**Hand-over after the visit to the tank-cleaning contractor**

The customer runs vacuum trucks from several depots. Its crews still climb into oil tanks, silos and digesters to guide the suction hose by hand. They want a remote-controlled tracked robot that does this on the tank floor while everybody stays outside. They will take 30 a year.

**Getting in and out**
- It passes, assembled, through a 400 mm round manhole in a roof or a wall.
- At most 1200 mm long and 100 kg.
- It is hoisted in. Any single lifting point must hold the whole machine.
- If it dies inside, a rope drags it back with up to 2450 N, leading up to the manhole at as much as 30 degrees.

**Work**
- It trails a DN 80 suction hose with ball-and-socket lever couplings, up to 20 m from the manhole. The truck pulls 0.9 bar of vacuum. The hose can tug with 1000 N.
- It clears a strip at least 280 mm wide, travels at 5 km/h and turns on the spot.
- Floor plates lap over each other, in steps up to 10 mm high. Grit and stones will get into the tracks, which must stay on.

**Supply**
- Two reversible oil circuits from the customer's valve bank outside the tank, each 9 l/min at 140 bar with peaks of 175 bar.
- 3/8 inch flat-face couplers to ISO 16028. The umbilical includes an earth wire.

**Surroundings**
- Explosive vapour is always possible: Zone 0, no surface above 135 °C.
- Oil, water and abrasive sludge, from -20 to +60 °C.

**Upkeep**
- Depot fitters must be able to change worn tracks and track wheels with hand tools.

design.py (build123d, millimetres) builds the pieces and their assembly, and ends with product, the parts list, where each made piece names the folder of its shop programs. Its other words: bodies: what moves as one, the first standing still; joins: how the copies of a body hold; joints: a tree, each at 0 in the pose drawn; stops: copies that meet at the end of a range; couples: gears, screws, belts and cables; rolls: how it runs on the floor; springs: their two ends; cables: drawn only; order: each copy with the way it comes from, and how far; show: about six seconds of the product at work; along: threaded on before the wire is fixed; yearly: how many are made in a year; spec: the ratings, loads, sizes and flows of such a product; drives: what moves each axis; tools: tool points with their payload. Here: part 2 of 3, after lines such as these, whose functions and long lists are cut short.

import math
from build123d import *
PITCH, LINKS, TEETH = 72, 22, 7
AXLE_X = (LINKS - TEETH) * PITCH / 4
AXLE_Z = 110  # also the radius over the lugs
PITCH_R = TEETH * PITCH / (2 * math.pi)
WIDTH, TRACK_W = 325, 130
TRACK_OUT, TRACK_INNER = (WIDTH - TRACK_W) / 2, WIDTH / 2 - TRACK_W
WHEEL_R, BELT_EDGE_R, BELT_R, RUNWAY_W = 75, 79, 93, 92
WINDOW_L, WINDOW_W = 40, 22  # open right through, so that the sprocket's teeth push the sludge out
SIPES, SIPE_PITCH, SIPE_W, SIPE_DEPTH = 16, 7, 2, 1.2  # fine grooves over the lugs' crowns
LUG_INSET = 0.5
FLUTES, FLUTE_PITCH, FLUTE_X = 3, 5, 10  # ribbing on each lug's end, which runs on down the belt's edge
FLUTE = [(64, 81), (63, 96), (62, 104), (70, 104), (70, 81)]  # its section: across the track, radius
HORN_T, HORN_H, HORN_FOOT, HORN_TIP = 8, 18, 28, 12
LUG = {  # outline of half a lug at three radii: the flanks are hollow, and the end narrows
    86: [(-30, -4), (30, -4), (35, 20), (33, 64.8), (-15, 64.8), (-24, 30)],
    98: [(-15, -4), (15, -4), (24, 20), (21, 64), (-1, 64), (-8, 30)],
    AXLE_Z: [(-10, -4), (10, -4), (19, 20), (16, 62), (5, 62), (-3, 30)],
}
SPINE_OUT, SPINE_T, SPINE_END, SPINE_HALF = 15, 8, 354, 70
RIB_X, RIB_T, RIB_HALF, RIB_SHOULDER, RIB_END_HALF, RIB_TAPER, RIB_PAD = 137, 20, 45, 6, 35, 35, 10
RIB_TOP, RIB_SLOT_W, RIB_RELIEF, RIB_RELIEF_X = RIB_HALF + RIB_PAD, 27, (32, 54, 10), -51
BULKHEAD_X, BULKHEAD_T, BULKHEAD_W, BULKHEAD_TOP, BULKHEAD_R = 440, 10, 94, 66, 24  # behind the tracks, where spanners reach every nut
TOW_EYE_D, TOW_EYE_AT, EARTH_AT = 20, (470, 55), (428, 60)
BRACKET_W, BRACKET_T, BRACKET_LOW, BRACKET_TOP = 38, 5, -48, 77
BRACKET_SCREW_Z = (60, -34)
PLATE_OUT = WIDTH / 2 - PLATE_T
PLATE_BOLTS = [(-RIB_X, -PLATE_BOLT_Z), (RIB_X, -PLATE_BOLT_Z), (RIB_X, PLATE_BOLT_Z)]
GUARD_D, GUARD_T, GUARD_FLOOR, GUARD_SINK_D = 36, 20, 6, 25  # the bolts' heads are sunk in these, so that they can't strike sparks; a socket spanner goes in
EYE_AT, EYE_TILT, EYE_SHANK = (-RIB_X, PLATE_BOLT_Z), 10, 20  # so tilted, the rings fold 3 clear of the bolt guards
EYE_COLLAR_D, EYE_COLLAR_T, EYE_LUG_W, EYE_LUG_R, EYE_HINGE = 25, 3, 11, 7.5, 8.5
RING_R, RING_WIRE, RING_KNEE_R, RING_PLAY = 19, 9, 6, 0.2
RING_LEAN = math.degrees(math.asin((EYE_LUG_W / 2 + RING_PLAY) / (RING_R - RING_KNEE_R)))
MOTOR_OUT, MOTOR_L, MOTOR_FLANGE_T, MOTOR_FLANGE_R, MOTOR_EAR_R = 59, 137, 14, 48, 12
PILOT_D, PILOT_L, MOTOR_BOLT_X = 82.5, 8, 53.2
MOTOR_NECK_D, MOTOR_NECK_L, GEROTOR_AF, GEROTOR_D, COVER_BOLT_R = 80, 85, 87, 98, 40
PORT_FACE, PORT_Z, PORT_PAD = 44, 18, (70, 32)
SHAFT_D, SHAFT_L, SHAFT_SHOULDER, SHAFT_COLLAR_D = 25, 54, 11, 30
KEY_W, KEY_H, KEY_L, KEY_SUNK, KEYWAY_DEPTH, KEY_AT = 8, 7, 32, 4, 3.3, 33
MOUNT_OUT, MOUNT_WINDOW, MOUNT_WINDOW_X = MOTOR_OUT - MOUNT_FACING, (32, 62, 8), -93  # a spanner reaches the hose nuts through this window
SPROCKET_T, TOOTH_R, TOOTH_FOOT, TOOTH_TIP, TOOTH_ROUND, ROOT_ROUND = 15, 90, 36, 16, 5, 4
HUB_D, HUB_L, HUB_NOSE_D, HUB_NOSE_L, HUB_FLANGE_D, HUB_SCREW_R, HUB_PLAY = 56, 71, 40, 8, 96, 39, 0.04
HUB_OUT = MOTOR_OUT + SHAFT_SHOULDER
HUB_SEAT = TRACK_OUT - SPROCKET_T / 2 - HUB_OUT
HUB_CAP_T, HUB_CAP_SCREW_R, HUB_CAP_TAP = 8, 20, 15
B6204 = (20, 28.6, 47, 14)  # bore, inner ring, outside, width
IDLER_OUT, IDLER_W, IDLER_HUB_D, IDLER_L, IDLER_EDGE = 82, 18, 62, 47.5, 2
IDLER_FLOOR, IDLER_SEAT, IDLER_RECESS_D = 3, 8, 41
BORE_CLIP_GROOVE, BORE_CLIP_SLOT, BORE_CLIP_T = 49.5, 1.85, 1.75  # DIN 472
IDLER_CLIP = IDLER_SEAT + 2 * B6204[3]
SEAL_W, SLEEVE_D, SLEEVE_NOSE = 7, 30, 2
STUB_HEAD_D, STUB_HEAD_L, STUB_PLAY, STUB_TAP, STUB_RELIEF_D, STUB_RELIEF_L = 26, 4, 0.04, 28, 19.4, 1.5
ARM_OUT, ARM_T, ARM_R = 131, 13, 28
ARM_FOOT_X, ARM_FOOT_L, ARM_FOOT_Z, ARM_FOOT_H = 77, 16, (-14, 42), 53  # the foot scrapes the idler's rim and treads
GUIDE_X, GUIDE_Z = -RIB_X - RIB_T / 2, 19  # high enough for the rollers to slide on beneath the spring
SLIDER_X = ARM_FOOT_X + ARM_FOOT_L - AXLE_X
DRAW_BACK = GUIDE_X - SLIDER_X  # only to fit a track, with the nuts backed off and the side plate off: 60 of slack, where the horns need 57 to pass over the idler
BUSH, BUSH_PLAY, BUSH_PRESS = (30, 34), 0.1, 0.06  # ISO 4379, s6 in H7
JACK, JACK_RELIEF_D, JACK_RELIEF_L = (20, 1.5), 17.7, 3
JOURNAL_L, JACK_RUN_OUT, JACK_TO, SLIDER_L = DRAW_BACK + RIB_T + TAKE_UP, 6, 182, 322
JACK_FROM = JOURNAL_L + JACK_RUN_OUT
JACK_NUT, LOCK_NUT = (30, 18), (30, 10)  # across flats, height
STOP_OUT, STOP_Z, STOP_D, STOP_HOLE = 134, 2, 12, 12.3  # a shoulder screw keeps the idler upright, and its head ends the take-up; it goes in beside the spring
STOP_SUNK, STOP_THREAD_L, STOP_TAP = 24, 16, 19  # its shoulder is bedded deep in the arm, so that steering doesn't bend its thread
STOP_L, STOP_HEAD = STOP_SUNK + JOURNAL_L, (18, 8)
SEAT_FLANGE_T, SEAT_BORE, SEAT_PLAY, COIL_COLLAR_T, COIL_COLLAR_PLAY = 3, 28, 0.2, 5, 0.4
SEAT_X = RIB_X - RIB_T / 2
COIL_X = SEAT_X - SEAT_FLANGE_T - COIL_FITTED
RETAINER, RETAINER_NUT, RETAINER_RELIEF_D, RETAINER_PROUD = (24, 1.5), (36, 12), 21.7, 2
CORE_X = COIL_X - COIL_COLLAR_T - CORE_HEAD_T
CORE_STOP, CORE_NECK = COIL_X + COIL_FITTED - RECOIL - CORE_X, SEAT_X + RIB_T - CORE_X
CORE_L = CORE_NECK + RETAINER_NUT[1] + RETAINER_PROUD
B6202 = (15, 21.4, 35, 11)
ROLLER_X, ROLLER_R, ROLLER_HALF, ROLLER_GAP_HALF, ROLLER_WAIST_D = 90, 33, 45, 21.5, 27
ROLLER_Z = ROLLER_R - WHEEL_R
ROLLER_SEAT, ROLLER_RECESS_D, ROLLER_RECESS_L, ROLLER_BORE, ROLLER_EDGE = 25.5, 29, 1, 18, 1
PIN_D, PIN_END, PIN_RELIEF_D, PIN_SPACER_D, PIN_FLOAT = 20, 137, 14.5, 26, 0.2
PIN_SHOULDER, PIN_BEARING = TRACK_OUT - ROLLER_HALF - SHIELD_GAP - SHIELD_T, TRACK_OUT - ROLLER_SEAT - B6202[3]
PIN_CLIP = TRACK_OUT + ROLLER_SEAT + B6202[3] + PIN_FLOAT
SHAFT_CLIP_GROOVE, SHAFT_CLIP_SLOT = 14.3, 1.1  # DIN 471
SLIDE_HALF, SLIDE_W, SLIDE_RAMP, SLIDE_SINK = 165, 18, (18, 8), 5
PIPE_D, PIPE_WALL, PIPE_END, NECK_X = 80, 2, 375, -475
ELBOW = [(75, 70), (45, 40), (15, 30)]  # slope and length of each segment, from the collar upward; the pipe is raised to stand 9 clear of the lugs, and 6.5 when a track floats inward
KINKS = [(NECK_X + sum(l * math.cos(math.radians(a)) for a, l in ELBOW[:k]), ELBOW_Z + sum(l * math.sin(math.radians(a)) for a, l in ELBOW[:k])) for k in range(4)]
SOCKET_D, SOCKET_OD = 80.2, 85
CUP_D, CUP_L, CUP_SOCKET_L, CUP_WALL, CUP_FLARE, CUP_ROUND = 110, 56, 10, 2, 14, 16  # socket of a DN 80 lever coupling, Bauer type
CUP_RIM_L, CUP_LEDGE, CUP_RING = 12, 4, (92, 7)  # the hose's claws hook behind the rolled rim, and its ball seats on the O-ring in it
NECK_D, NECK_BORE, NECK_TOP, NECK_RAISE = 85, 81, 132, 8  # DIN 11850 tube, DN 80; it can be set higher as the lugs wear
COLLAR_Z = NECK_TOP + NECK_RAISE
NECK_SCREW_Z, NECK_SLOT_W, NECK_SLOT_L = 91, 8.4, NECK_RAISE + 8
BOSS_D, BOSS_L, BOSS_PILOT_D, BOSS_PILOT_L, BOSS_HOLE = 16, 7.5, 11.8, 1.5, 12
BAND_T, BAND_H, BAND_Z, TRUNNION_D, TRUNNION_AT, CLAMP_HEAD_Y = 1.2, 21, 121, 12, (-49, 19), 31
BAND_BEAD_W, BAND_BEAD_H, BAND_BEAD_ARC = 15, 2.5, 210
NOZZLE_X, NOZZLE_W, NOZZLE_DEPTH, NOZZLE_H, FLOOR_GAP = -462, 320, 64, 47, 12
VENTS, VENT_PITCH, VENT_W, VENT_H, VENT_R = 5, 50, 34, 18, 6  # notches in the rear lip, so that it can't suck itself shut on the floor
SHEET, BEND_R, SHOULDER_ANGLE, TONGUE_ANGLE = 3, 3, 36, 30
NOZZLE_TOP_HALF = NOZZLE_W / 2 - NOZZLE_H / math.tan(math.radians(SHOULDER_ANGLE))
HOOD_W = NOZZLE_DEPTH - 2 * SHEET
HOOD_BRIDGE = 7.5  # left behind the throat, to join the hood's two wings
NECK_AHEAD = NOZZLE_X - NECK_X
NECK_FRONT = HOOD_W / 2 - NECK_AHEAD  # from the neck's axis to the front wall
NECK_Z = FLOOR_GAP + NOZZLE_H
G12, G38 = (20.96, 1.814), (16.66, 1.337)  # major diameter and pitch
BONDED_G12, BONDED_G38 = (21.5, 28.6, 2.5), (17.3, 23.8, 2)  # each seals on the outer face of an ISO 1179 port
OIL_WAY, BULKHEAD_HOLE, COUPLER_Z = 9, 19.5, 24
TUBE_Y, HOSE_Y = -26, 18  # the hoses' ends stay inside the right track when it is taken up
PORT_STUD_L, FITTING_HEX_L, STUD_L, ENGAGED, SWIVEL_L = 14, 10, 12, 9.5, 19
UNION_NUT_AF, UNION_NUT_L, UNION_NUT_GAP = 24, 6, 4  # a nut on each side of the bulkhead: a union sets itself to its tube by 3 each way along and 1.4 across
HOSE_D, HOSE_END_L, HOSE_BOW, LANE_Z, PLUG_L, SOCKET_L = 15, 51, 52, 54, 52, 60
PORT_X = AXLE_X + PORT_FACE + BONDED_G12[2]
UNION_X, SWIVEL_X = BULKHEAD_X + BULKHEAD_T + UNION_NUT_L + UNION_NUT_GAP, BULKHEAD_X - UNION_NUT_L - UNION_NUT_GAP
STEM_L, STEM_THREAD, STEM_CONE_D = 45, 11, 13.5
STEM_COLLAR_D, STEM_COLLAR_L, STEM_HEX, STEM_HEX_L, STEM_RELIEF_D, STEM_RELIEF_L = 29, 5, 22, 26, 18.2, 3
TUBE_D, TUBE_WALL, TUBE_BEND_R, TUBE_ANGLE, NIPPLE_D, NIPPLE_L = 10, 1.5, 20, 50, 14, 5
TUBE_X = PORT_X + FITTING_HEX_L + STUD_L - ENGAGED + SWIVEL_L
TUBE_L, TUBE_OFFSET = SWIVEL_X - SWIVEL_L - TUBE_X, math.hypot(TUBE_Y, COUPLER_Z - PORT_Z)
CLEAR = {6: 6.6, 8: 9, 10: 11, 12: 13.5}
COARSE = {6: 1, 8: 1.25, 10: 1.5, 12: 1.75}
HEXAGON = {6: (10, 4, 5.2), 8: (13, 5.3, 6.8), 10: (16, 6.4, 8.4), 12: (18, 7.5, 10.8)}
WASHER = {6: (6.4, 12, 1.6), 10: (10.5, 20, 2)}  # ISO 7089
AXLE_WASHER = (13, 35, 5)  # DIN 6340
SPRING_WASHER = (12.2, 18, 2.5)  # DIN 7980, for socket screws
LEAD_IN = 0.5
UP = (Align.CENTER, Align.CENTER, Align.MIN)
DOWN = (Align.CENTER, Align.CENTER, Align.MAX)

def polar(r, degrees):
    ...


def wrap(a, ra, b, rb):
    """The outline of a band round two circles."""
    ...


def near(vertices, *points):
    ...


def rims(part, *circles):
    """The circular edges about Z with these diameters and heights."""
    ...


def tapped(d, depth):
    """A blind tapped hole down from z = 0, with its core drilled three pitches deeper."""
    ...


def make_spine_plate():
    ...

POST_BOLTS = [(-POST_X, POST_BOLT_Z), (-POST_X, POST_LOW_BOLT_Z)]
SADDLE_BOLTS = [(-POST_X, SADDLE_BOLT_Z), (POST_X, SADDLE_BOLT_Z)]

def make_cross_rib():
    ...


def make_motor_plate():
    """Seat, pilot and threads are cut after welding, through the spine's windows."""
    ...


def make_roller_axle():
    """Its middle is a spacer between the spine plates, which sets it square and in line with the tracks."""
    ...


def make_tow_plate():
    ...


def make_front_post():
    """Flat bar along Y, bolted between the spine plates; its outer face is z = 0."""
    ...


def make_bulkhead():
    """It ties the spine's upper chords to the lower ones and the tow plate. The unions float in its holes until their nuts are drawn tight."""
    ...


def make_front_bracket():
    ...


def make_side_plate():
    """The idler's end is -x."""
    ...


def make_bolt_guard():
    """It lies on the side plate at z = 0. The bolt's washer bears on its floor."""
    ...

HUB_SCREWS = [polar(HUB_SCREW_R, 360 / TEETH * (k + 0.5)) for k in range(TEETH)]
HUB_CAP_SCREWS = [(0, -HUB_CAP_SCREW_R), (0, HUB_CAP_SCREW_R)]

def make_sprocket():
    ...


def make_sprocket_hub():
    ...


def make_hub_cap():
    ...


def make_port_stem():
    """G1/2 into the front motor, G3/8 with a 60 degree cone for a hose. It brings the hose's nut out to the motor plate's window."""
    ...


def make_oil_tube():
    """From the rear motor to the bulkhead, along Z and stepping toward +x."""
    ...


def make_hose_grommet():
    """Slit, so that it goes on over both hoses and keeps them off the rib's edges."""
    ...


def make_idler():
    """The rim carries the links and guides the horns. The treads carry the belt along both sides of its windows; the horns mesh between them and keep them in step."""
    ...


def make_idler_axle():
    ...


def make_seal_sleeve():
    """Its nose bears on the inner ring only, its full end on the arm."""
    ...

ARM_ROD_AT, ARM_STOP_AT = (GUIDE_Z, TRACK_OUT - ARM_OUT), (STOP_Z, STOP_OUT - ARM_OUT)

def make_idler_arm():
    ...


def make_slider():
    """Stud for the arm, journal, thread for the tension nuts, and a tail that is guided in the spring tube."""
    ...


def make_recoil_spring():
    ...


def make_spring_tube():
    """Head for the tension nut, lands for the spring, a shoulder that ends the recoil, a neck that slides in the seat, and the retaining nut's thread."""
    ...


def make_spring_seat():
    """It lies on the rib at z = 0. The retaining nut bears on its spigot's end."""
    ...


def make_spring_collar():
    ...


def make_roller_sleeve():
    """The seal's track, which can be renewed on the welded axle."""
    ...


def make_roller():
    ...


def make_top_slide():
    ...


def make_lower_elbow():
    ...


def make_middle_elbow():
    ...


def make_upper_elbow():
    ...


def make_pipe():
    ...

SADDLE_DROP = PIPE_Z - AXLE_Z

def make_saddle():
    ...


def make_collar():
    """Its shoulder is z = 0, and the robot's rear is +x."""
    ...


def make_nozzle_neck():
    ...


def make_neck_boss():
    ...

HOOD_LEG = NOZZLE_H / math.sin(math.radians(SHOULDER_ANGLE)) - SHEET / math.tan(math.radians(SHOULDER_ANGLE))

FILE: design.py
def throat_outline():
    with BuildSketch(mode=Mode.PRIVATE) as flat:
        with Locations((0, NECK_AHEAD)):
            Circle(PIPE_D / 2 - PIPE_WALL)
        with Locations((0, -HOOD_W / 2)):
            Rectangle(PIPE_D, 2 * HOOD_BRIDGE, mode=Mode.SUBTRACT)
    return flat.sketch


def make_nozzle_hood():
    slope = Vector(polar(1, -SHOULDER_ANGLE))
    outer, inner = Vector(NOZZLE_TOP_HALF, SHEET), Vector(NOZZLE_TOP_HALF - SHEET * math.tan(math.radians(SHOULDER_ANGLE / 2)), 0)
    lip = outer + slope * HOOD_LEG
    with BuildPart() as hood:
        with BuildSketch(Plane.XZ) as section:
            Polygon((0, 0), inner, lip + Vector(slope.Y, -slope.X) * SHEET, lip, outer, (0, SHEET), align=None)
            fillet(near(section.vertices(), (inner.X, inner.Y)), BEND_R)
            fillet(near(section.vertices(), (outer.X, outer.Y)), BEND_R + SHEET)
            mirror(about=Plane.YZ)
        extrude(amount=HOOD_W / 2, both=True)
        extrude(throat_outline(), amount=SHEET, mode=Mode.SUBTRACT)
    return hood.part


def wall_outline():
    corners = [(NOZZLE_TOP_HALF, NOZZLE_H), (-NOZZLE_TOP_HALF, NOZZLE_H)]
    lip, heel = Vector(corners[0]) + Vector(polar(HOOD_LEG, -SHOULDER_ANGLE)), NOZZLE_W / 2 - SHEET / math.sin(math.radians(SHOULDER_ANGLE))
    with BuildSketch(mode=Mode.PRIVATE) as flat:
        Polygon((-lip.X, lip.Y), (-heel, 0), (heel, 0), (lip.X, lip.Y), *corners, align=None)  # the tips are blunt, flush with the hood's ends
        fillet(near(flat.vertices(), *corners), BEND_R + SHEET)
    return flat.sketch


def tongue_half(s):
    """Half the width of the neck's slanted cut, s above the tongue's bend."""
    ahead = NECK_FRONT + (BEND_R + SHEET) * (1 - math.cos(math.radians(TONGUE_ANGLE))) + s * math.sin(math.radians(TONGUE_ANGLE))
    return math.sqrt(max((NECK_D / 2) ** 2 - ahead**2, 0))


def tongue_outline():
    knee, tip = 41, 51
    with BuildSketch(mode=Mode.PRIVATE) as flat:
        with BuildLine():
            for s in (-1, 1):
                ThreePointArc(*[(s * tongue_half(y), y) for y in (0, knee / 2, knee)])
            ThreePointArc((-tongue_half(knee), knee), (0, tip), (tongue_half(knee), knee))
            Line((-tongue_half(0), 0), (tongue_half(0), 0))
        make_face()
    return flat.sketch


def make_nozzle_rear_wall():
    with BuildPart() as wall:
        extrude(wall_outline(), amount=SHEET)
        with BuildSketch():
            with GridLocations(VENT_PITCH, 0, VENTS, 1):
                RectangleRounded(VENT_W, 2 * VENT_H, VENT_R)
        extrude(amount=SHEET, mode=Mode.SUBTRACT)
    return wall.part


def make_nozzle_front_wall():
    bend = Axis((0, NOZZLE_H, BEND_R + SHEET), (1, 0, 0))
    with BuildPart() as wall:
        extrude(wall_outline(), amount=SHEET)
        with BuildSketch(Plane.XZ.offset(-NOZZLE_H)):
            Rectangle(2 * tongue_half(0), SHEET, align=(Align.CENTER, Align.MIN))
        revolve(axis=bend, revolution_arc=TONGUE_ANGLE)
        extrude((Pos(0, NOZZLE_H) * tongue_outline()).rotate(bend, TONGUE_ANGLE), amount=SHEET, dir=(0, *polar(1, 90 + TONGUE_ANGLE)))
    return wall.part


# ---------------------------------------------------------------- bought parts


def station(s):
    """The place on the track s along its cords from the middle of the top run; z points away from the axles."""
    run, turn = 2 * AXLE_X, math.pi * PITCH_R
    half, s = divmod(s + AXLE_X, run + turn)
    here = Pos(s - AXLE_X, 0, 0) if s < run else Pos(AXLE_X, 0, 0) * Rot(0, math.degrees((s - run) / PITCH_R), 0)
    return Rot(0, 180 * half, 0) * here


def make_track():
    with BuildPart() as link:
        for z, corners in LUG.items():
            with BuildSketch(Plane.XY.offset(z)):
                Polygon(*corners, align=None)
        loft()
        split(bisect_by=Plane.XZ.offset(LUG_INSET - TRACK_W / 2))
        with BuildSketch(Plane.XZ.offset(-WINDOW_W / 2)):  # guide horn of the forged link
            Polygon((-HORN_TIP / 2, WHEEL_R - HORN_H), (HORN_TIP / 2, WHEEL_R - HORN_H), (HORN_FOOT / 2, BELT_EDGE_R), (-HORN_FOOT / 2, BELT_EDGE_R), align=None)
        extrude(amount=-HORN_T)
        add(link.part.rotate(Axis.Z, 180))  # the two halves of a lug are staggered
    with BuildPart() as flutes:
        with BuildSketch(*[Plane.YZ.offset(FLUTE_X + (k - (FLUTES - 1) / 2) * FLUTE_PITCH) for k in range(FLUTES)]):
            Polygon(*FLUTE, align=None)
        extrude(amount=SIPE_W / 2, both=True)
    with BuildPart() as track:
        with BuildSketch(Plane.XZ):
            SlotCenterToCenter(2 * AXLE_X, 2 * BELT_R)
        extrude(amount=TRACK_W / 2, both=True)
        for y, r in ((-TRACK_W / 2, BELT_EDGE_R), (-RUNWAY_W / 2, WHEEL_R), (RUNWAY_W / 2, WHEEL_R), (TRACK_W / 2, BELT_EDGE_R)):
            with BuildSketch(Plane.XZ.offset(y)):
                SlotCenterToCenter(2 * AXLE_X, 2 * r)
        loft(ruled=True, mode=Mode.SUBTRACT)
        with Locations(*[station(k * PITCH) for k in range(LINKS)]):
            add(link.part)
        with Locations(*[station((k + 0.5) * PITCH) * Pos(0, 0, WHEEL_R - HORN_H) for k in range(LINKS)]):
            Box(WINDOW_L, WINDOW_W, AXLE_Z, align=UP, mode=Mode.SUBTRACT)
        with BuildSketch(Plane.XZ):
            SlotCenterToCenter(2 * AXLE_X, 2 * AXLE_Z)
        extrude(amount=TRACK_W, both=True, mode=Mode.INTERSECT)
        with BuildSketch(*[Plane.XZ.offset((k - (SIPES - 1) / 2) * SIPE_PITCH) for k in range(SIPES)]):
            SlotCenterToCenter(2 * AXLE_X, 2 * (AXLE_Z + SIPE_DEPTH))
            SlotCenterToCenter(2 * AXLE_X, 2 * (AXLE_Z - SIPE_DEPTH), mode=Mode.SUBTRACT)
        extrude(amount=SIPE_W / 2, both=True, mode=Mode.SUBTRACT)
        with Locations(*[station(k * PITCH) * side for k in range(LINKS) for side in SIDES]):
            add(flutes.part, mode=Mode.SUBTRACT)
    return track.part


def make_motor_body():
    cover = MOTOR_L - 7
    with BuildPart() as body:
        with BuildSketch():
            for s in (-1, 1):
                add(wrap((0, 0), MOTOR_FLANGE_R, (s * MOTOR_BOLT_X, 0), MOTOR_EAR_R))
            with GridLocations(2 * MOTOR_BOLT_X, 0, 2, 1):
                Circle(CLEAR[12] / 2, mode=Mode.SUBTRACT)
        extrude(amount=-MOTOR_FLANGE_T)
        Cylinder(PILOT_D / 2, PILOT_L, align=UP)
        Cylinder(MOTOR_NECK_D / 2, cover, align=DOWN)
        with Locations((0, 0, -MOTOR_OUT)):
            Box(PORT_FACE, *PORT_PAD, align=(Align.MIN, Align.CENTER, Align.CENTER))
        for start, length in ((MOTOR_NECK_L, 10), (MOTOR_NECK_L + 11, 14), (MOTOR_NECK_L + 26, cover - MOTOR_NECK_L - 26)):  # distributor, roller ring, end cover
            with BuildSketch(Plane.XY.offset(-start)):
                Circle(GEROTOR_D / 2)
                Rectangle(GEROTOR_AF, GEROTOR_AF, mode=Mode.INTERSECT)
            extrude(amount=-length)
        with BuildSketch(Plane.XY.offset(-cover)):  # tie bolts and the G1/4 drain plug
            with Locations((0, 0), *[polar(COVER_BOLT_R, 45 + 90 * k) for k in range(4)]):
                RegularPolygon(7, 6, major_radius=False)
        extrude(amount=cover - MOTOR_L)
        with Locations(*[Location((PORT_FACE, s * PORT_Z, -MOTOR_OUT), (0, 90, 0)) for s in (-1, 1)]):
            Cylinder(G12[0] / 2, 16, align=DOWN, mode=Mode.SUBTRACT)
        with Locations((0, 0, PILOT_L)):
            Cylinder(SHAFT_COLLAR_D / 2 + 0.03, PILOT_L + 40, align=DOWN, mode=Mode.SUBTRACT)
    return body.part


def make_motor_shaft():
    with BuildPart() as shaft:
        with Locations((0, 0, SHAFT_SHOULDER)):
            Cylinder(SHAFT_COLLAR_D / 2, SHAFT_SHOULDER + 40, align=DOWN)
        Cylinder(SHAFT_D / 2, SHAFT_L, align=UP)
        chamfer(shaft.edges().sort_by(Axis.Z)[-1], LEAD_IN)
        with BuildSketch(Plane.YZ.offset(SHAFT_D / 2 - KEY_SUNK)):
            with Locations((0, KEY_AT)):
                SlotOverall(KEY_L, KEY_W, rotation=90)
        extrude(amount=KEY_H, mode=Mode.SUBTRACT)
        with Locations((0, 0, SHAFT_L)):
            add(tapped(8, 20), mode=Mode.SUBTRACT)
    return shaft.part


def make_key():
    with BuildPart() as key:
        with BuildSketch():
            SlotOverall(KEY_L, KEY_W)
        extrude(amount=KEY_H)
    return key.part


def make_ring(bore, outside, width):
    with BuildPart() as ring:
        Cylinder(outside / 2, width, align=UP)
        Hole(bore / 2)
    return ring.part


def make_washer(d):
    return make_ring(*WASHER[d])


def make_inner_ring(size):
    return make_ring(size[0], size[1], size[3])


def make_outer_ring(size):
    return make_ring(size[1] + 0.1, size[2], size[3])


def make_shaft_seal(d, outside):
    r, h = d / 2, (outside - d) / 2
    case = [(0.93, 0), (1, 0.1), (1, 0.9), (0.93, 1), (0.76, 1), (0.72, 0.95), (0.72, 0.28)]
    lips = [(0.3, 0.28), (0.25, 0.42), (0.3, 0.56), (0.36, 0.8), (0.3, 0.95), (0.23, 0.95), (0, 0.72), (0.2, 0.28), (0.2, 0.18), (0, 0.1), (0, 0.04), (0.22, 0)]
    with BuildPart() as seal:
        with BuildSketch(Plane.XZ):
            Polygon(*[(r + a * h, b * SEAL_W) for a, b in case], *[(r + a * SEAL_W, b * SEAL_W) for a, b in lips], align=None)
        revolve(axis=Axis.Z)
    return seal.part


def make_sealing_cap():
    with BuildPart() as cap:
        Cylinder(B6202[2] / 2, SEAL_W, align=UP)
        Cylinder(B6202[2] / 2 - 2, SEAL_W - 2, align=UP, mode=Mode.SUBTRACT)
    return cap.part


def make_bore_circlip():
    outer = BORE_CLIP_GROOVE / 2
    with BuildPart() as clip:
        with BuildSketch():
            Circle(outer)
            with Locations((0, -0.9)):
                Circle(outer - 3.5, mode=Mode.SUBTRACT)
            with Locations((-6.3, -20.5), (6.3, -20.5)):
                Circle(2.8)
                Circle(1.25, mode=Mode.SUBTRACT)
            Rectangle(7.3, 2 * outer, align=(Align.CENTER, Align.MAX), mode=Mode.SUBTRACT)
        extrude(amount=BORE_CLIP_T)
    return clip.part


def make_shaft_circlip():
    inner = SHAFT_CLIP_GROOVE / 2
    with BuildPart() as clip:
        with BuildSketch():
            with Locations((0, 0.4)):
                Circle(inner + 1.8)
            with Locations((-3.4, -8.3), (3.4, -8.3)):
                Circle(1.9)
                Circle(0.85, mode=Mode.SUBTRACT)
            Circle(inner, mode=Mode.SUBTRACT)
            Rectangle(3.3, 4 * inner, align=(Align.CENTER, Align.MAX), mode=Mode.SUBTRACT)
        extrude(amount=1)
    return clip.part


def hexagon(af, height):
    """A hexagon along Z, with its corners turned off at both ends."""
    corner = af / 2 / math.cos(math.pi / 6) + 0.01
    ease = (corner - af / 2) * math.tan(math.pi / 6)
    with BuildPart(mode=Mode.PRIVATE) as head:
        with BuildSketch():
            RegularPolygon(af / 2, 6, major_radius=False)
        extrude(amount=height)
        with BuildSketch(Plane.XZ):
            Polygon((0, 0), (af / 2 - 0.01, 0), (corner, ease), (corner, height - ease), (af / 2 - 0.01, height), (0, height), align=None)
        revolve(axis=Axis.Z, mode=Mode.INTERSECT)
    return head.part


def shank(d, length):
    with BuildPart(mode=Mode.PRIVATE) as rod:
        Cylinder(d / 2, length, align=DOWN)
        chamfer(rims(rod, (d, -length)), 0.6)
    return rod.part


def make_hex_bolt(d, length):
    with BuildPart() as bolt:
        add(hexagon(*HEXAGON[d][:2]))
        add(shank(d, length))
    return bolt.part


def make_cap_screw(d, length):
    head, key = {8: (13, 6), 12: (18, 10)}[d]
    with BuildPart() as screw:
        Cylinder(head / 2, d, align=UP)
        chamfer(rims(screw, (head, d)), 0.09 * d)
        add(shank(d, length))
        with BuildSketch(Plane.XY.offset(d)):
            RegularPolygon(key / 2, 6, major_radius=False)
        extrude(amount=-0.55 * d, mode=Mode.SUBTRACT)
    return screw.part


def make_slide_screw():
    with BuildPart() as screw:
        Cone(3, 6.72, 3.72, align=DOWN)
        add(shank(6, 25))
        with BuildSketch():
            RegularPolygon(2, 6, major_radius=False)
        extrude(amount=-2.6, mode=Mode.SUBTRACT)
    return screw.part


def make_nut(d, af, height):
    with BuildPart() as nut:
        add(hexagon(af, height))
        Hole(d / 2)
    return nut.part


def make_stop_screw():
    """ISO 7379, with its shoulder's end on z = 0."""
    with BuildPart() as screw:
        add(shank(10, STOP_THREAD_L))
        Cylinder((STOP_D - 0.04) / 2, STOP_L, align=UP)
        with Locations((0, 0, STOP_L)):
            Cylinder(STOP_HEAD[0] / 2, STOP_HEAD[1], align=UP)
        with BuildSketch(Plane.XY.offset(STOP_L + STOP_HEAD[1])):
            RegularPolygon(3, 6, major_radius=False)
        extrude(amount=-5, mode=Mode.SUBTRACT)
    return screw.part


def make_eye_bolt():
    """The lifting ring's base; the hinge lies along X."""
    with BuildPart() as base:
        add(shank(10, EYE_SHANK))
        Cylinder(EYE_COLLAR_D / 2, EYE_COLLAR_T, align=UP)
        with BuildSketch(Plane.YZ):
            Rectangle(2 * EYE_LUG_R, EYE_HINGE, align=(Align.CENTER, Align.MIN))
            with Locations((0, EYE_HINGE)):
                Circle(EYE_LUG_R)
                Circle((RING_WIRE + RING_PLAY) / 2, mode=Mode.SUBTRACT)
        extrude(amount=EYE_LUG_W / 2, both=True)
    return base.part


def make_eye_ring():
    """A ring with one short straight side, which is its hinge pin."""
    half = EYE_LUG_W / 2 + RING_PLAY
    with BuildPart() as ring:
        with BuildLine(Plane.XZ):
            pin = Line((-half, 0), (half, 0))
            knee = JernArc(pin @ 1, pin % 1, RING_KNEE_R, RING_LEAN)
            bow = JernArc(knee @ 1, knee % 1, RING_R, 360 - 2 * RING_LEAN)
            JernArc(bow @ 1, bow % 1, RING_KNEE_R, RING_LEAN)
        with BuildSketch(Plane.YZ):
            Circle(RING_WIRE / 2)
        sweep()
    return ring.part


def make_coupling_cup():
    bore, rim, ledge, cone = PIPE_D / 2 - PIPE_WALL, CUP_D / 2, CUP_L - CUP_RIM_L, CUP_D / 2 - CUP_LEDGE
    groove, lip = rim - CUP_WALL, rim - CUP_WALL - CUP_RING[1] / 2
    bends = [(SOCKET_OD / 2, CUP_FLARE), (bore, CUP_FLARE)]
    with BuildPart() as cup:
        with BuildSketch(Plane.XZ) as section:
            Polygon((SOCKET_D / 2, 0), (SOCKET_OD / 2, 0), bends[0], (cone, ledge), (rim, ledge), (rim, CUP_L), (lip, CUP_L), (lip, CUP_L - CUP_WALL), (groove, CUP_L - CUP_WALL),
                    (groove, ledge + CUP_WALL), (cone - CUP_WALL, ledge + CUP_WALL), bends[1], (bore, CUP_SOCKET_L), (SOCKET_D / 2, CUP_SOCKET_L), align=None)
            fillet(near(section.vertices(), *bends), CUP_ROUND)
            fillet(near(section.vertices(), (rim, CUP_L)), 2 * CUP_WALL)
            fillet(near(section.vertices(), (rim, ledge)), CUP_WALL)
            fillet(near(section.vertices(), (groove, CUP_L - CUP_WALL)), CUP_WALL)
        revolve(axis=Axis.Z)
    return cup.part


def make_cup_ring():
    with BuildPart() as ring:
        Torus(sum(CUP_RING) / 2, CUP_RING[1] / 2)
    return ring.part


def make_band_clamp():
    r, pin = NECK_D / 2, TRUNNION_D / 2
    ends = [(TRUNNION_AT[0], s * TRUNNION_AT[1]) for s in (-1, 1)]
    with BuildPart() as clamp:
        with BuildSketch():  # the band, looped round a trunnion at each end, and its bridge
            for end in ends:
                add(wrap((0, 0), r + BAND_T, end, pin + BAND_T) - wrap((0, 0), r, end, pin - 0.1))
            Circle(r + BAND_T)
            Circle(r, mode=Mode.SUBTRACT)
        extrude(amount=BAND_H / 2, both=True)
        with BuildSketch(Plane.XZ.rotated((0, 0, -BAND_BEAD_ARC / 2))):  # a rolled bead stiffens the band
            with BuildLine():
                bead = ThreePointArc((r + BAND_T / 2, -BAND_BEAD_W / 2), (r + BAND_T + BAND_BEAD_H, 0), (r + BAND_T / 2, BAND_BEAD_W / 2))
                Line(bead @ 1, bead @ 0)
            make_face()
        revolve(axis=Axis.Z, revolution_arc=BAND_BEAD_ARC)
        with Locations((TRUNNION_AT[0], 0)):  # slots in the loops
            Box(TRUNNION_D - 2, 2 * r, 12, mode=Mode.SUBTRACT)
        with Locations(*ends):
            Cylinder(pin, BAND_H + 2)
        with Locations(Location((TRUNNION_AT[0], -TRUNNION_AT[1], 0), (90, 0, 0))):
            Cylinder(5.5, CLAMP_HEAD_Y - TRUNNION_AT[1], align=UP)
            Hole(8 / 2)
            Cylinder(CLEAR[8] / 2, 2 * TRUNNION_AT[1], mode=Mode.SUBTRACT)
    return clamp.part


def fitting(af, below, below_l, above_l):
    """A hexagon on z = 0 with a stud under it and a G3/8 stud over it."""
    with BuildPart() as part:
        add(hexagon(af, FITTING_HEX_L))
        Cylinder(below[0] / 2, below_l, align=DOWN)
        Cylinder(G38[0] / 2, FITTING_HEX_L + above_l, align=UP)
        Hole(OIL_WAY / 2)
    return part.part


UNION_STUD = UNION_X - SWIVEL_X + ENGAGED


def make_port_adaptor():
    return fitting(27, G12, PORT_STUD_L, STUD_L)


def make_bulkhead_union():
    return fitting(24, G38, UNION_STUD, STUD_L)


def swivel_nut():
    with BuildPart(mode=Mode.PRIVATE) as nut:
        add(hexagon(22, SWIVEL_L))
        Cylinder(G38[0] / 2, ENGAGED, align=UP, mode=Mode.SUBTRACT)
    return nut.part


def make_hose_end():
    with BuildPart() as end:
        add(swivel_nut())
        with Locations((0, 0, SWIVEL_L)):
            Cylinder(9, 4, align=UP)
        with Locations((0, 0, HOSE_END_L)):
            Cylinder(10, HOSE_END_L - SWIVEL_L - 4, align=DOWN)
        Hole(3.2)
    return end.part


def make_tube_end():
    """A 60 degree cone nipple in its swivel nut, with a socket for the tube."""
    with BuildPart() as end:
        add(swivel_nut())
        with Locations((0, 0, SWIVEL_L)):
            Cylinder(NIPPLE_D / 2, NIPPLE_L, align=UP)
            Cylinder(TUBE_D / 2 + 0.05, NIPPLE_L, align=UP, mode=Mode.SUBTRACT)
        Hole(TUBE_D / 2 - TUBE_WALL)
    return end.part


def coupler(af, outline):
    """A half of an ISO 16028 flat-face coupler, size 10, standing on the face of its G3/8 port. Its valve is shut."""
    with BuildPart() as half:
        add(hexagon(af, 22))
        with BuildSketch(Plane.XZ):
            Polygon((0, 0), *outline, (0, outline[-1][1]), align=None)
        revolve(axis=Axis.Z)
        Cylinder(G38[0] / 2, STUD_L, align=UP, mode=Mode.SUBTRACT)
        Cylinder(OIL_WAY / 2, 2 * STUD_L, align=UP, mode=Mode.SUBTRACT)
    return half.part


def make_coupler_plug():
    return coupler(24, [(11.5, 0), (11.5, 34), (9.9, 35), (9.9, 42), (8.6, 43.5), (8.6, 45.5), (9.9, 47), (9.9, PLUG_L - 1), (9, PLUG_L)])


def make_coupler_socket():
    return coupler(27, [(13, 0), (13, 30), (15, 30), (16, 31), (16, 38), (15, 40), (15, 50), (16, 52), (16, SOCKET_L - 1), (15, SOCKET_L), (10, SOCKET_L), (10, SOCKET_L - 1)])


# ---------------------------------------------------------------- places

HEADING = Rot(0, 0, 90)
SIDES = [Rot(0, 0, 0), Rot(0, 0, 180)]  # left, right


def upright(x, y, z):
    """A place x to the rear, y to the right and z above the floor."""
    return HEADING * Pos(x, y, z)


def outward(x, out, z=0):
    """A place on the left side, z above the axles; its own z points outward."""
    return upright(x, -out, AXLE_Z + z) * Rot(90, 0, 0)


def rearward(x, z=0, y=0):
    """A place z above the axles whose own z points to the rear and own y upward."""
    return upright(x, y, AXLE_Z + z) * Rot(90, 90, 0)


def forward(x, z=0, y=0):
    return upright(x, y, AXLE_Z + z) * Rot(90, -90, 0)


def along_pipe(k, slope):
    return upright(KINKS[k][0], 0, KINKS[k][1]) * Rot(90, 0, slope)


def sides(part, *places):
    return [side * place * part for side in SIDES for place in places]


def flanks(part, spots, out=SPINE_OUT + SPINE_T):
    """The same spots on the left and on the right."""
    return [side * outward(s * x, out, z) * part for side, s in zip(SIDES, (1, -1)) for x, z in spots]


def on_rod(x, way=rearward):
    return way(x, GUIDE_Z, -TRACK_OUT)


def rollers(part, *places):
    return sides(part, *[outward(s * ROLLER_X, TRACK_OUT, ROLLER_Z) * place for s in (-1, 1) for place in places])


FLIP, QUARTER = Rot(180, 0, 0), Rot(0, 0, 90)
MOTOR, HUB, IDLER = outward(AXLE_X, MOTOR_OUT), outward(AXLE_X, HUB_OUT), outward(-AXLE_X, IDLER_OUT)
ARM = outward(-AXLE_X, ARM_OUT)
MOTOR_EARS = [MOTOR * Pos(s * MOTOR_BOLT_X, 0, -MOTOR_FLANGE_T) * FLIP for s in (-1, 1)]
NUT_X = CORE_X - JACK_NUT[1]
EYES = [side * outward(s * EYE_AT[0], WIDTH / 2, EYE_AT[1]) * Rot(0, 0, 90 - s * EYE_TILT) for side, s in zip(SIDES, (1, -1))]
IDLER_BEARINGS = [IDLER * Pos(0, 0, IDLER_SEAT + k * B6204[3]) for k in (0, 1)]
ROLLER_BEARINGS = [Pos(0, 0, -ROLLER_SEAT - B6202[3]), Pos(0, 0, ROLLER_SEAT)]
FRONT_PORT_X = PORT_X - 2 * AXLE_X
FRONT_HOSE_X = FRONT_PORT_X + STEM_L - ENGAGED
LINES = [(s * COUPLER_Z, y) for y in (TUBE_Y, HOSE_Y) for s in (-1, 1)]  # left motor, then right; each has a socket below and a plug above
COUPLER_X = UNION_X + FITTING_HEX_L + BONDED_G38[2]
TUBES = [rearward(TUBE_X, s * PORT_Z) * Rot(0, 0, math.degrees(math.atan2(s * (COUPLER_Z - PORT_Z), TUBE_Y))) for s in (-1, 1)]
TOW_Z = AXLE_Z - SPINE_HALF - SPINE_T
CLAMP, BOSS = upright(NECK_X, 0, BAND_Z), rearward(NECK_X + NECK_D / 2, NECK_SCREW_Z - AXLE_Z)
CUP = rearward(PIPE_END - CUP_SOCKET_L, SADDLE_DROP)

if __name__ == "__main__":
    assembly = Compound(children=[
        *[outward(0, out) * make_spine_plate() for out in (SPINE_OUT, -SPINE_OUT - SPINE_T)],  # Spine plate
        *sides(make_cross_rib(), rearward(GUIDE_X)),  # Cross rib
        *sides(make_motor_plate(), outward(AXLE_X, MOUNT_OUT)),  # Motor plate
        *[outward(s * ROLLER_X, 0, ROLLER_Z) * make_roller_axle() for s in (-1, 1)],  # Roller axle

        upright(0, 0, TOW_Z) * make_tow_plate(),  # Tow plate-1
        forward(-SPINE_END) * make_front_post(),  # Front post-1
        rearward(BULKHEAD_X) * make_bulkhead(),  # Bulkhead-1
        *flanks(make_hex_bolt(8, 20), POST_BOLTS),  # Post bolt
        forward(-SPINE_END) * make_front_bracket(),  # Front bracket-1
        *[forward(-SPINE_END - BRACKET_T, z) * make_cap_screw(8, 20) for z in BRACKET_SCREW_Z],  # Bracket screw
        upright(*EARTH_AT, TOW_Z) * FLIP * make_hex_bolt(6, 20),  # Earth stud-1
        upright(*EARTH_AT, TOW_Z + SPINE_T) * make_washer(6),  # Earth washer-1
        upright(*EARTH_AT, TOW_Z + SPINE_T + WASHER[6][2]) * make_nut(6, *HEXAGON[6][::2]),  # Earth nut-1
        *[side * MOTOR * side * make_motor_body() for side in SIDES],  # Motor body
        *sides(make_motor_shaft(), MOTOR),  # Motor shaft
        *sides(make_ring(*SPRING_WASHER), *MOTOR_EARS),  # Motor washer
        *sides(make_cap_screw(12, 30), *[ear * Pos(0, 0, SPRING_WASHER[2]) for ear in MOTOR_EARS]),  # Motor screw
        *sides(make_key(), MOTOR * Pos(SHAFT_D / 2 - KEY_SUNK, 0, KEY_AT) * Rot(0, 90, 0)),  # Key
        *sides(make_sprocket_hub(), HUB),  # Sprocket hub
        *sides(make_sprocket(), HUB * Pos(0, 0, HUB_SEAT)),  # Sprocket
        *sides(make_cap_screw(8, 25), *[HUB * Pos(x, y, HUB_SEAT + SPROCKET_T) for x, y in HUB_SCREWS]),  # Sprocket screw
        *sides(make_hub_cap(), HUB * Pos(0, 0, HUB_L)),  # Hub cap
        *sides(make_hex_bolt(8, 20), *[HUB * Pos(x, y, HUB_L + HUB_CAP_T) for x, y in HUB_CAP_SCREWS]),  # Hub cap bolt
        *sides(make_hex_bolt(8, 50), HUB * Pos(0, 0, HUB_L + HUB_CAP_T)),  # Shaft bolt
        *sides(make_idler(), IDLER),  # Idler
        *sides(make_inner_ring(B6204), *IDLER_BEARINGS),  # Idler bearing inner
        *sides(make_outer_ring(B6204), *IDLER_BEARINGS),  # Idler bearing outer
        *sides(make_bore_circlip(), IDLER * Pos(0, 0, IDLER_CLIP)),  # Bore circlip
        *sides(make_shaft_seal(SLEEVE_D, B6204[2]), IDLER * Pos(0, 0, IDLER_L - LEAD_IN - SEAL_W)),  # Idler seal
        *sides(make_idler_axle(), IDLER * Pos(0, 0, IDLER_SEAT - STUB_HEAD_L)),  # Idler axle
        *sides(make_seal_sleeve(), IDLER * Pos(0, 0, IDLER_CLIP)),  # Seal sleeve
        *sides(make_idler_arm(), ARM),  # Idler arm
        *sides(make_ring(*AXLE_WASHER), ARM * Pos(0, 0, ARM_T)),  # Axle washer
        *sides(make_hex_bolt(12, 30), ARM * Pos(0, 0, ARM_T + AXLE_WASHER[2])),  # Axle bolt
        *sides(make_slider(), on_rod(SLIDER_X)),  # Slider
        *sides(make_stop_screw(), rearward(SLIDER_X - STOP_SUNK, STOP_Z, -STOP_OUT)),  # Stop screw
        *sides(make_ring(BUSH[0], BUSH[1] + BUSH_PRESS, RIB_T), on_rod(GUIDE_X)),  # Guide bush
        *sides(make_spring_seat(), on_rod(SEAT_X, forward)),  # Spring seat
        *sides(make_spring_tube(), on_rod(CORE_X)),  # Spring tube
        *sides(make_nut(RETAINER[0], *RETAINER_NUT), on_rod(CORE_X + CORE_NECK)),  # Retaining nut
        *sides(make_recoil_spring(), on_rod(COIL_X)),  # Recoil spring
        *sides(make_spring_collar(), on_rod(COIL_X - COIL_COLLAR_T)),  # Spring collar
        *sides(make_nut(JACK[0], *JACK_NUT), on_rod(NUT_X)),  # Tension nut
        *sides(make_nut(JACK[0], *LOCK_NUT), on_rod(NUT_X - LOCK_NUT[1])),  # Lock nut
        *rollers(make_roller_sleeve(), Pos(0, 0, PIN_SHOULDER - TRACK_OUT)),  # Roller sleeve
        *rollers(make_roller(), Pos()),  # Roller
        *rollers(make_inner_ring(B6202), *ROLLER_BEARINGS),  # Roller bearing inner
        *rollers(make_outer_ring(B6202), *ROLLER_BEARINGS),  # Roller bearing outer
        *rollers(make_shaft_seal(PIN_D, B6202[2]), Pos(0, 0, LEAD_IN + SEAL_W - ROLLER_HALF) * FLIP),  # Roller seal
        *rollers(make_shaft_circlip(), Pos(0, 0, PIN_CLIP - TRACK_OUT)),  # Shaft circlip
        *rollers(make_sealing_cap(), Pos(0, 0, ROLLER_HALF - LEAD_IN - SEAL_W)),  # Sealing cap
        *sides(make_top_slide(), upright(0, -TRACK_OUT, AXLE_Z + RIB_TOP)),  # Top slide
        *sides(make_slide_screw(), *[upright(s * RIB_X, -TRACK_OUT, AXLE_Z + WHEEL_R - SLIDE_SINK) for s in (-1, 1)]),  # Slide screw
        *sides(make_track(), upright(0, -TRACK_OUT, AXLE_Z)),  # Track
        *sides(make_side_plate(), outward(0, PLATE_OUT)),  # Side plate
        *flanks(make_bolt_guard(), PLATE_BOLTS, WIDTH / 2),  # Bolt guard
        *flanks(make_washer(10), PLATE_BOLTS, WIDTH / 2 + GUARD_FLOOR),  # Plate washer
        *flanks(make_hex_bolt(10, 30), PLATE_BOLTS, WIDTH / 2 + GUARD_FLOOR + WASHER[10][2]),  # Plate bolt
        *[eye * make_eye_bolt() for eye in EYES],  # Eye bolt
        *[eye * Pos(0, 0, EYE_HINGE) * make_eye_ring() for eye in EYES],  # Eye ring
        *[rearward(x - BONDED_G12[2], s * PORT_Z) * make_ring(*BONDED_G12) for x in (PORT_X, FRONT_PORT_X) for s in (-1, 1)],  # Bonded seal
        *[rearward(PORT_X, s * PORT_Z) * make_port_adaptor() for s in (-1, 1)],  # Port adaptor
        *[rearward(FRONT_PORT_X, s * PORT_Z) * make_port_stem() for s in (-1, 1)],  # Port stem
        *[tube * make_oil_tube() for tube in TUBES],  # Oil tube
        *[tube * end * make_tube_end() for tube in TUBES for end in (Pos(0, 0, -SWIVEL_L), Pos(TUBE_OFFSET, 0, TUBE_L + SWIVEL_L) * FLIP)],  # Tube end
        *[rearward(UNION_X, *line) * make_bulkhead_union() for line in LINES],  # Bulkhead union
        *[rearward(x, *line) * make_nut(G38[0], UNION_NUT_AF, UNION_NUT_L) for x in (BULKHEAD_X - UNION_NUT_L, BULKHEAD_X + BULKHEAD_T) for line in LINES],  # Union nut
        *[rearward(FRONT_HOSE_X, s * PORT_Z) * make_hose_end() for s in (-1, 1)],  # Hose end
        *[forward(SWIVEL_X, *line) * make_hose_end() for line in LINES[2:]],  # Hose end
        rearward(RIB_X - RIB_T / 2) * make_hose_grommet(),  # Hose grommet-1
        *[rearward(UNION_X + FITTING_HEX_L, *line) * make_ring(*BONDED_G38) for line in LINES],  # Coupler seal
        *[rearward(COUPLER_X, *line) * make_coupler_socket() for line in LINES[::2]],  # Coupler socket
        *[rearward(COUPLER_X, *line) * make_coupler_plug() for line in LINES[1::2]],  # Coupler plug
        along_pipe(3, 0) * make_pipe(),  # Pipe-1
        along_pipe(2, ELBOW[2][0]) * make_upper_elbow(),  # Upper elbow-1
        along_pipe(1, ELBOW[1][0]) * make_middle_elbow(),  # Middle elbow-1
        along_pipe(0, ELBOW[0][0]) * make_lower_elbow(),  # Lower elbow-1
        upright(NECK_X, 0, COLLAR_Z) * make_collar(),  # Collar-1
        CUP * make_coupling_cup(),  # Coupling cup-1
        CUP * Pos(0, 0, CUP_L - CUP_RIM_L / 2) * make_cup_ring(),  # Cup ring-1
        *sides(make_saddle(), rearward(-SPINE_END)),  # Saddle
        *flanks(make_hex_bolt(8, 20), SADDLE_BOLTS),  # Saddle bolt
        CLAMP * make_band_clamp(),  # Band clamp-1
        CLAMP * Location((TRUNNION_AT[0], -CLAMP_HEAD_Y, 0), (90, 0, 0)) * make_hex_bolt(8, 60),  # Clamp bolt-1
        upright(NECK_X, 0, NECK_Z) * make_nozzle_neck(),  # Nozzle neck-1
        BOSS * make_neck_boss(),  # Neck boss-1
        BOSS * Pos(0, 0, BOSS_L) * make_hex_bolt(8, 12),  # Neck screw-1
        upright(NOZZLE_X, 0, NECK_Z - SHEET) * QUARTER * make_nozzle_hood(),  # Nozzle hood-1
        forward(NOZZLE_X - HOOD_W / 2, FLOOR_GAP - AXLE_Z) * make_nozzle_front_wall(),  # Nozzle front wall-1
        rearward(NOZZLE_X + HOOD_W / 2, FLOOR_GAP - AXLE_Z) * make_nozzle_rear_wall(),  # Nozzle rear wall-1
    ])


# ---------------------------------------------------------------- product

S304, S316, S420 = "stainless steel 304", "stainless steel 316", "stainless steel 420"


def thread(size, start, end, male=False):
    d, pitch = size if isinstance(size, tuple) else (size, COARSE[size])
    return {"male": male, "d": d, "pitch": pitch, "from": list(start), "to": list(end)}


def axial(size, start, end, male=False):
    return thread(size, (0, 0, start), (0, 0, end), male)


def made(name, material, finish="stainless steel", **more):
    return {name: {"folder": name.lower().replace(" ", "_"), "material": material, "finish": finish, **more}}


def stainless(standard, material=S316):
    return {"bought": standard, "material": material, "finish": "stainless steel"}


def unit(name, grams, material=S316, finish="stainless steel", **more):
    return {"bought": name, "material": material, "finish": finish, "grams": grams, **more}


def of(name, side, each=1):
    """The copies of a piece on one side (0 left, 1 right), or in one roller."""
    return [f"{name}-{side * each + k + 1}" for k in range(each)]


def one(name, side):
    return f"{name}-{side + 1}"


def point(x, y, z):
    return [round(v, 3) for v in upright(x, y, z).position]


def put(copies, way=None, travel=0, **more):
    return {"put": copies, **({"from": list(way), "travel": travel} if way else {}), **more}


ORBITAL = "orbital hydraulic motor 50 cm3, 100 N m at 140 bar, SAE A flange, 25 mm keyed shaft, G1/2 ports"
HOSE = "hydraulic hose assembly DN8, compact two-braid, least bend radius 55, 2 x G 3/8 swivel, 635 mm between the cones, 350 bar"
LIFTING_RING = "folding lifting ring M10 on a swivel, with a holding spring, 300 kg in any direction, stainless"
PIECES = {
    **made("Spine plate", S304), **made("Cross rib", S304), **made("Motor plate", S304),
    **made("Roller axle", S304), **made("Tow plate", S304), **made("Front post", S304), **made("Bulkhead", S304), **made("Front bracket", S304),
    **made("Sprocket hub", S304), **made("Sprocket", S304), **made("Hub cap", S304), **made("Idler", S304), **made("Idler axle", S420),
    **made("Seal sleeve", S420), **made("Roller sleeve", S420), **made("Roller", S304), **made("Side plate", S304), **made("Saddle", S304),
    **made("Idler arm", S304, threads=[thread(JACK, (ARM_FOOT_X + ARM_FOOT_L, *ARM_ROD_AT), (ARM_FOOT_X, *ARM_ROD_AT))]),
    **made("Slider", S420, threads=[axial(JACK, -ARM_FOOT_L, -JACK_RELIEF_L, True), axial(JACK, JACK_TO, JACK_FROM, True)]),
    **made("Recoil spring", "spring steel", "black paint"), **made("Spring seat", S304), **made("Spring collar", S304),
    **made("Spring tube", "phosphor bronze", "bronze", threads=[axial(RETAINER, CORE_L, CORE_NECK + JACK_RELIEF_L, True)]),
    **made("Port stem", S316, threads=[axial(G12, -PORT_STUD_L, -STEM_RELIEF_L, True), axial(G38, STEM_L, STEM_L - STEM_THREAD, True)]),
    **made("Oil tube", S316), **made("Hose grommet", "rubber NBR", "black rubber"),
    **made("Top slide", "HDPE", "black plastic"), **made("Bolt guard", "HDPE", "black plastic"),  # a static-dissipative grade, as Zone 0 asks
    **{k: v for name in ("Pipe", "Upper elbow", "Middle elbow", "Lower elbow", "Collar") for k, v in made(name, S316, "polished stainless steel").items()},
    **made("Nozzle neck", S316), **made("Neck boss", S316), **made("Nozzle hood", S316), **made("Nozzle front wall", S316), **made("Nozzle rear wall", S316),
    "Coupling cup": unit("lever coupling socket DN 80, Bauer type, with weld end, pressed stainless", 420, finish="polished stainless steel"),
    "Cup ring": {"bought": "ORING 92x7", "material": "rubber NBR", "finish": "black rubber"},
    "Track": unit("rubber track 130 x 72 x 22, static-dissipative, with forged links and steel cords", 8000, "rubber", "#3a3332 rubber"),
    "Motor body": unit(ORBITAL, 6250, "cast iron", "black paint",
                       threads=[thread(G12, (PORT_FACE, s * PORT_Z, -MOTOR_OUT), (PORT_FACE - 16, s * PORT_Z, -MOTOR_OUT)) for s in (-1, 1)]),
    "Motor shaft": unit(ORBITAL, 450, "case-hardening steel 16MnCr5", "bright steel", threads=[axial(8, SHAFT_L, SHAFT_L - 20)]),
    "Key": unit("parallel key DIN6885 A 8 x 7 x 32, stainless A4", 13),
    # All bearings are 2RS and greased for life; the room between each and its lip seal is packed with grease.
    "Idler bearing inner": stainless("BEARING 6204", S420), "Idler bearing outer": stainless("BEARING 6204", S420),
    "Roller bearing inner": stainless("BEARING 6202", S420), "Roller bearing outer": stainless("BEARING 6202", S420),
    "Idler seal": unit("rotary shaft seal 30 x 47 x 7, type AS, FKM, stainless spring", 15, "rubber FKM", "black rubber"),
    "Roller seal": unit("rotary shaft seal 20 x 35 x 7, type AS, FKM, stainless spring", 10, "rubber FKM", "black rubber"),
    "Sealing cap": unit("sealing cap 35 x 7, FKM on a steel cup", 12, "rubber FKM", "black rubber"),
    "Bore circlip": unit("bore circlip DIN 472 47 x 1.75, groove 49.5 x 1.85, stainless", 6.5, "stainless spring steel 301"),
    "Shaft circlip": unit("shaft circlip DIN 471 15 x 1, groove 14.3 x 1.1, stainless", 0.7, "stainless spring steel 301"),
    "Guide bush": unit("plain bush ISO 4379, 30 x 34 x 20, bronze", 35, "phosphor bronze", "bronze"),
    "Stop screw": unit("shoulder screw ISO 7379 12 x 100, M10, hardened stainless", 111, S420, threads=[axial(10, -STOP_THREAD_L, 0, True)]),
    "Eye bolt": unit(LIFTING_RING, 37, threads=[axial(10, -EYE_SHANK, 0, True)]), "Eye ring": unit(LIFTING_RING, 60),
    "Motor washer": unit("spring lock washer M12, DIN 7980, 12.2 x 18 x 2.5, stainless", 2.6, "stainless spring steel 301"),
    "Axle washer": unit("thick washer DIN 6340 M12, 35 x 5, stainless A4", 33),
    "Band clamp": unit("heavy-duty band clamp 80 to 85 mm with trunnions, stainless", 100, threads=[thread(8, (TRUNNION_AT[0], TRUNNION_AT[1] - TRUNNION_D / 2, 0), (TRUNNION_AT[0], TRUNNION_AT[1] + TRUNNION_D / 2, 0))]),
    "Bonded seal": unit("bonded seal G 1/2, stainless with FKM lip, 400 bar", 4), "Coupler seal": unit("bonded seal G 3/8, stainless with FKM lip, 400 bar", 3),
    "Port adaptor": unit("hydraulic adaptor G1/2 male to G3/8 male, 60 degree cone, stainless", 70, threads=[axial(G12, -PORT_STUD_L, 0, True), axial(G38, FITTING_HEX_L + STUD_L, FITTING_HEX_L, True)]),
    "Bulkhead union": unit("hydraulic bulkhead union G3/8, 60 degree cones, with a face for a bonded seal, stainless", 95,
                           threads=[axial(G38, -UNION_STUD, 0, True), axial(G38, FITTING_HEX_L + STUD_L, FITTING_HEX_L, True)]),
    "Union nut": unit("bulkhead lock nut G3/8, 24 across flats, stainless", 13, threads=[axial(G38, 0, UNION_NUT_L)]),
    "Hose end": unit(HOSE, 98, threads=[axial(G38, 0, ENGAGED)]),
    "Tube end": unit("socket-weld nipple for 10 mm tube, 60 degree cone, with G3/8 swivel nut, stainless", 45, threads=[axial(G38, 0, ENGAGED)]),
    "Coupler plug": unit("flat-face quick coupler plug ISO 16028, 3/8 inch, G3/8 female, stainless", 130, threads=[axial(G38, 0, STUD_L)]),
    "Coupler socket": unit("flat-face quick coupler socket ISO 16028, 3/8 inch, G3/8 female, stainless", 240, threads=[axial(G38, 0, STUD_L)]),
    "Post bolt": stainless("ISO4017 M8x20"), "Bracket screw": stainless("ISO4762 M8x20"), "Earth stud": stainless("ISO4017 M6x20"),
    "Earth washer": stainless("ISO7089 M6"), "Earth nut": stainless("ISO4032 M6"), "Motor screw": stainless("ISO4762 M12x30"),
    "Sprocket screw": stainless("ISO4762 M8x25"), "Hub cap bolt": stainless("ISO4017 M8x20"), "Shaft bolt": stainless("ISO4017 M8x50"),
    "Axle bolt": stainless("ISO4017 M12x30"), "Tension nut": stainless("ISO4032 M20x1.5"), "Lock nut": stainless("ISO4035 M20x1.5"),
    "Retaining nut": stainless("ISO4035 M24x1.5"), "Slide screw": stainless("ISO10642 M6x25"), "Neck screw": stainless("ISO4017 M8x12"),
    "Plate washer": stainless("ISO7089 M10"), "Plate bolt": stainless("ISO4017 M10x30"), "Saddle bolt": stainless("ISO4017 M8x20"), "Clamp bolt": stainless("ISO4017 M8x60"),
}

NOZZLE = [f"{name}-1" for name in ("Nozzle neck", "Nozzle hood", "Nozzle front wall", "Nozzle rear wall", "Neck boss", "Neck screw", "Band clamp", "Clamp bolt")]
BODIES = {"frame": ["Spine plate-1"], "nozzle": NOZZLE}
# All welds are TIG.
JOINS = [[f"Spine plate-{a}", other, "weld"] for a in (1, 2) for other in ("Cross rib-1", "Cross rib-2", "Roller axle-1", "Roller axle-2", "Tow plate-1", "Bulkhead-1")]
JOINS += [[a + "-1", b + "-1", "weld"] for a, b in (
    ("Tow plate", "Bulkhead"), ("Collar", "Lower elbow"), ("Lower elbow", "Middle elbow"), ("Middle elbow", "Upper elbow"), ("Upper elbow", "Pipe"), ("Pipe", "Coupling cup"),
    ("Nozzle hood", "Nozzle front wall"), ("Nozzle hood", "Nozzle rear wall"), ("Nozzle hood", "Nozzle neck"), ("Nozzle front wall", "Nozzle neck"),
    ("Nozzle rear wall", "Nozzle neck"), ("Nozzle neck", "Neck boss"))]
JOINS += [[one("Oil tube", n), end, "weld"] for n in (0, 1) for end in of("Tube end", n, 2)]
JOINS += [["Band clamp-1", "Nozzle neck-1", "clamp"], ["Hose grommet-1", "Cross rib-2", "press"]]
# Screws in tapped holes, the sliders' studs and the retaining nuts are set with medium thread locker, and the idlers' sleeves with anaerobic sealant; neither is listed as a join
JOINTS, COUPLES, STOPS, SPRINGS, DRIVES, WHEELS = [], [], [], [], [], []
REAR, FRONT, ABOVE, BELOW, LEFT, RIGHT = (0, 1, 0), (0, -1, 0), (0, 0, 1), (0, 0, -1), (1, 0, 0), (-1, 0, 0)
ORDER = [
    put(["Spine plate-2"]), put(["Cross rib-1", "Cross rib-2"], LEFT, 190), put(["Roller axle-1", "Roller axle-2"], LEFT, 130), put(["Spine plate-1"], LEFT, 150),
    put(["Tow plate-1"], BELOW, 20), put(["Bulkhead-1"], ABOVE, 30), put(["Motor plate-1"], REAR, 30), put(["Motor plate-2"], FRONT, 30),
]
WHEEL_STEPS, COVER_STEPS = [], []
NUT_TURN = 360 / JACK[1]  # degrees a millimetre
BACK_OFF = -DRAW_BACK * NUT_TURN
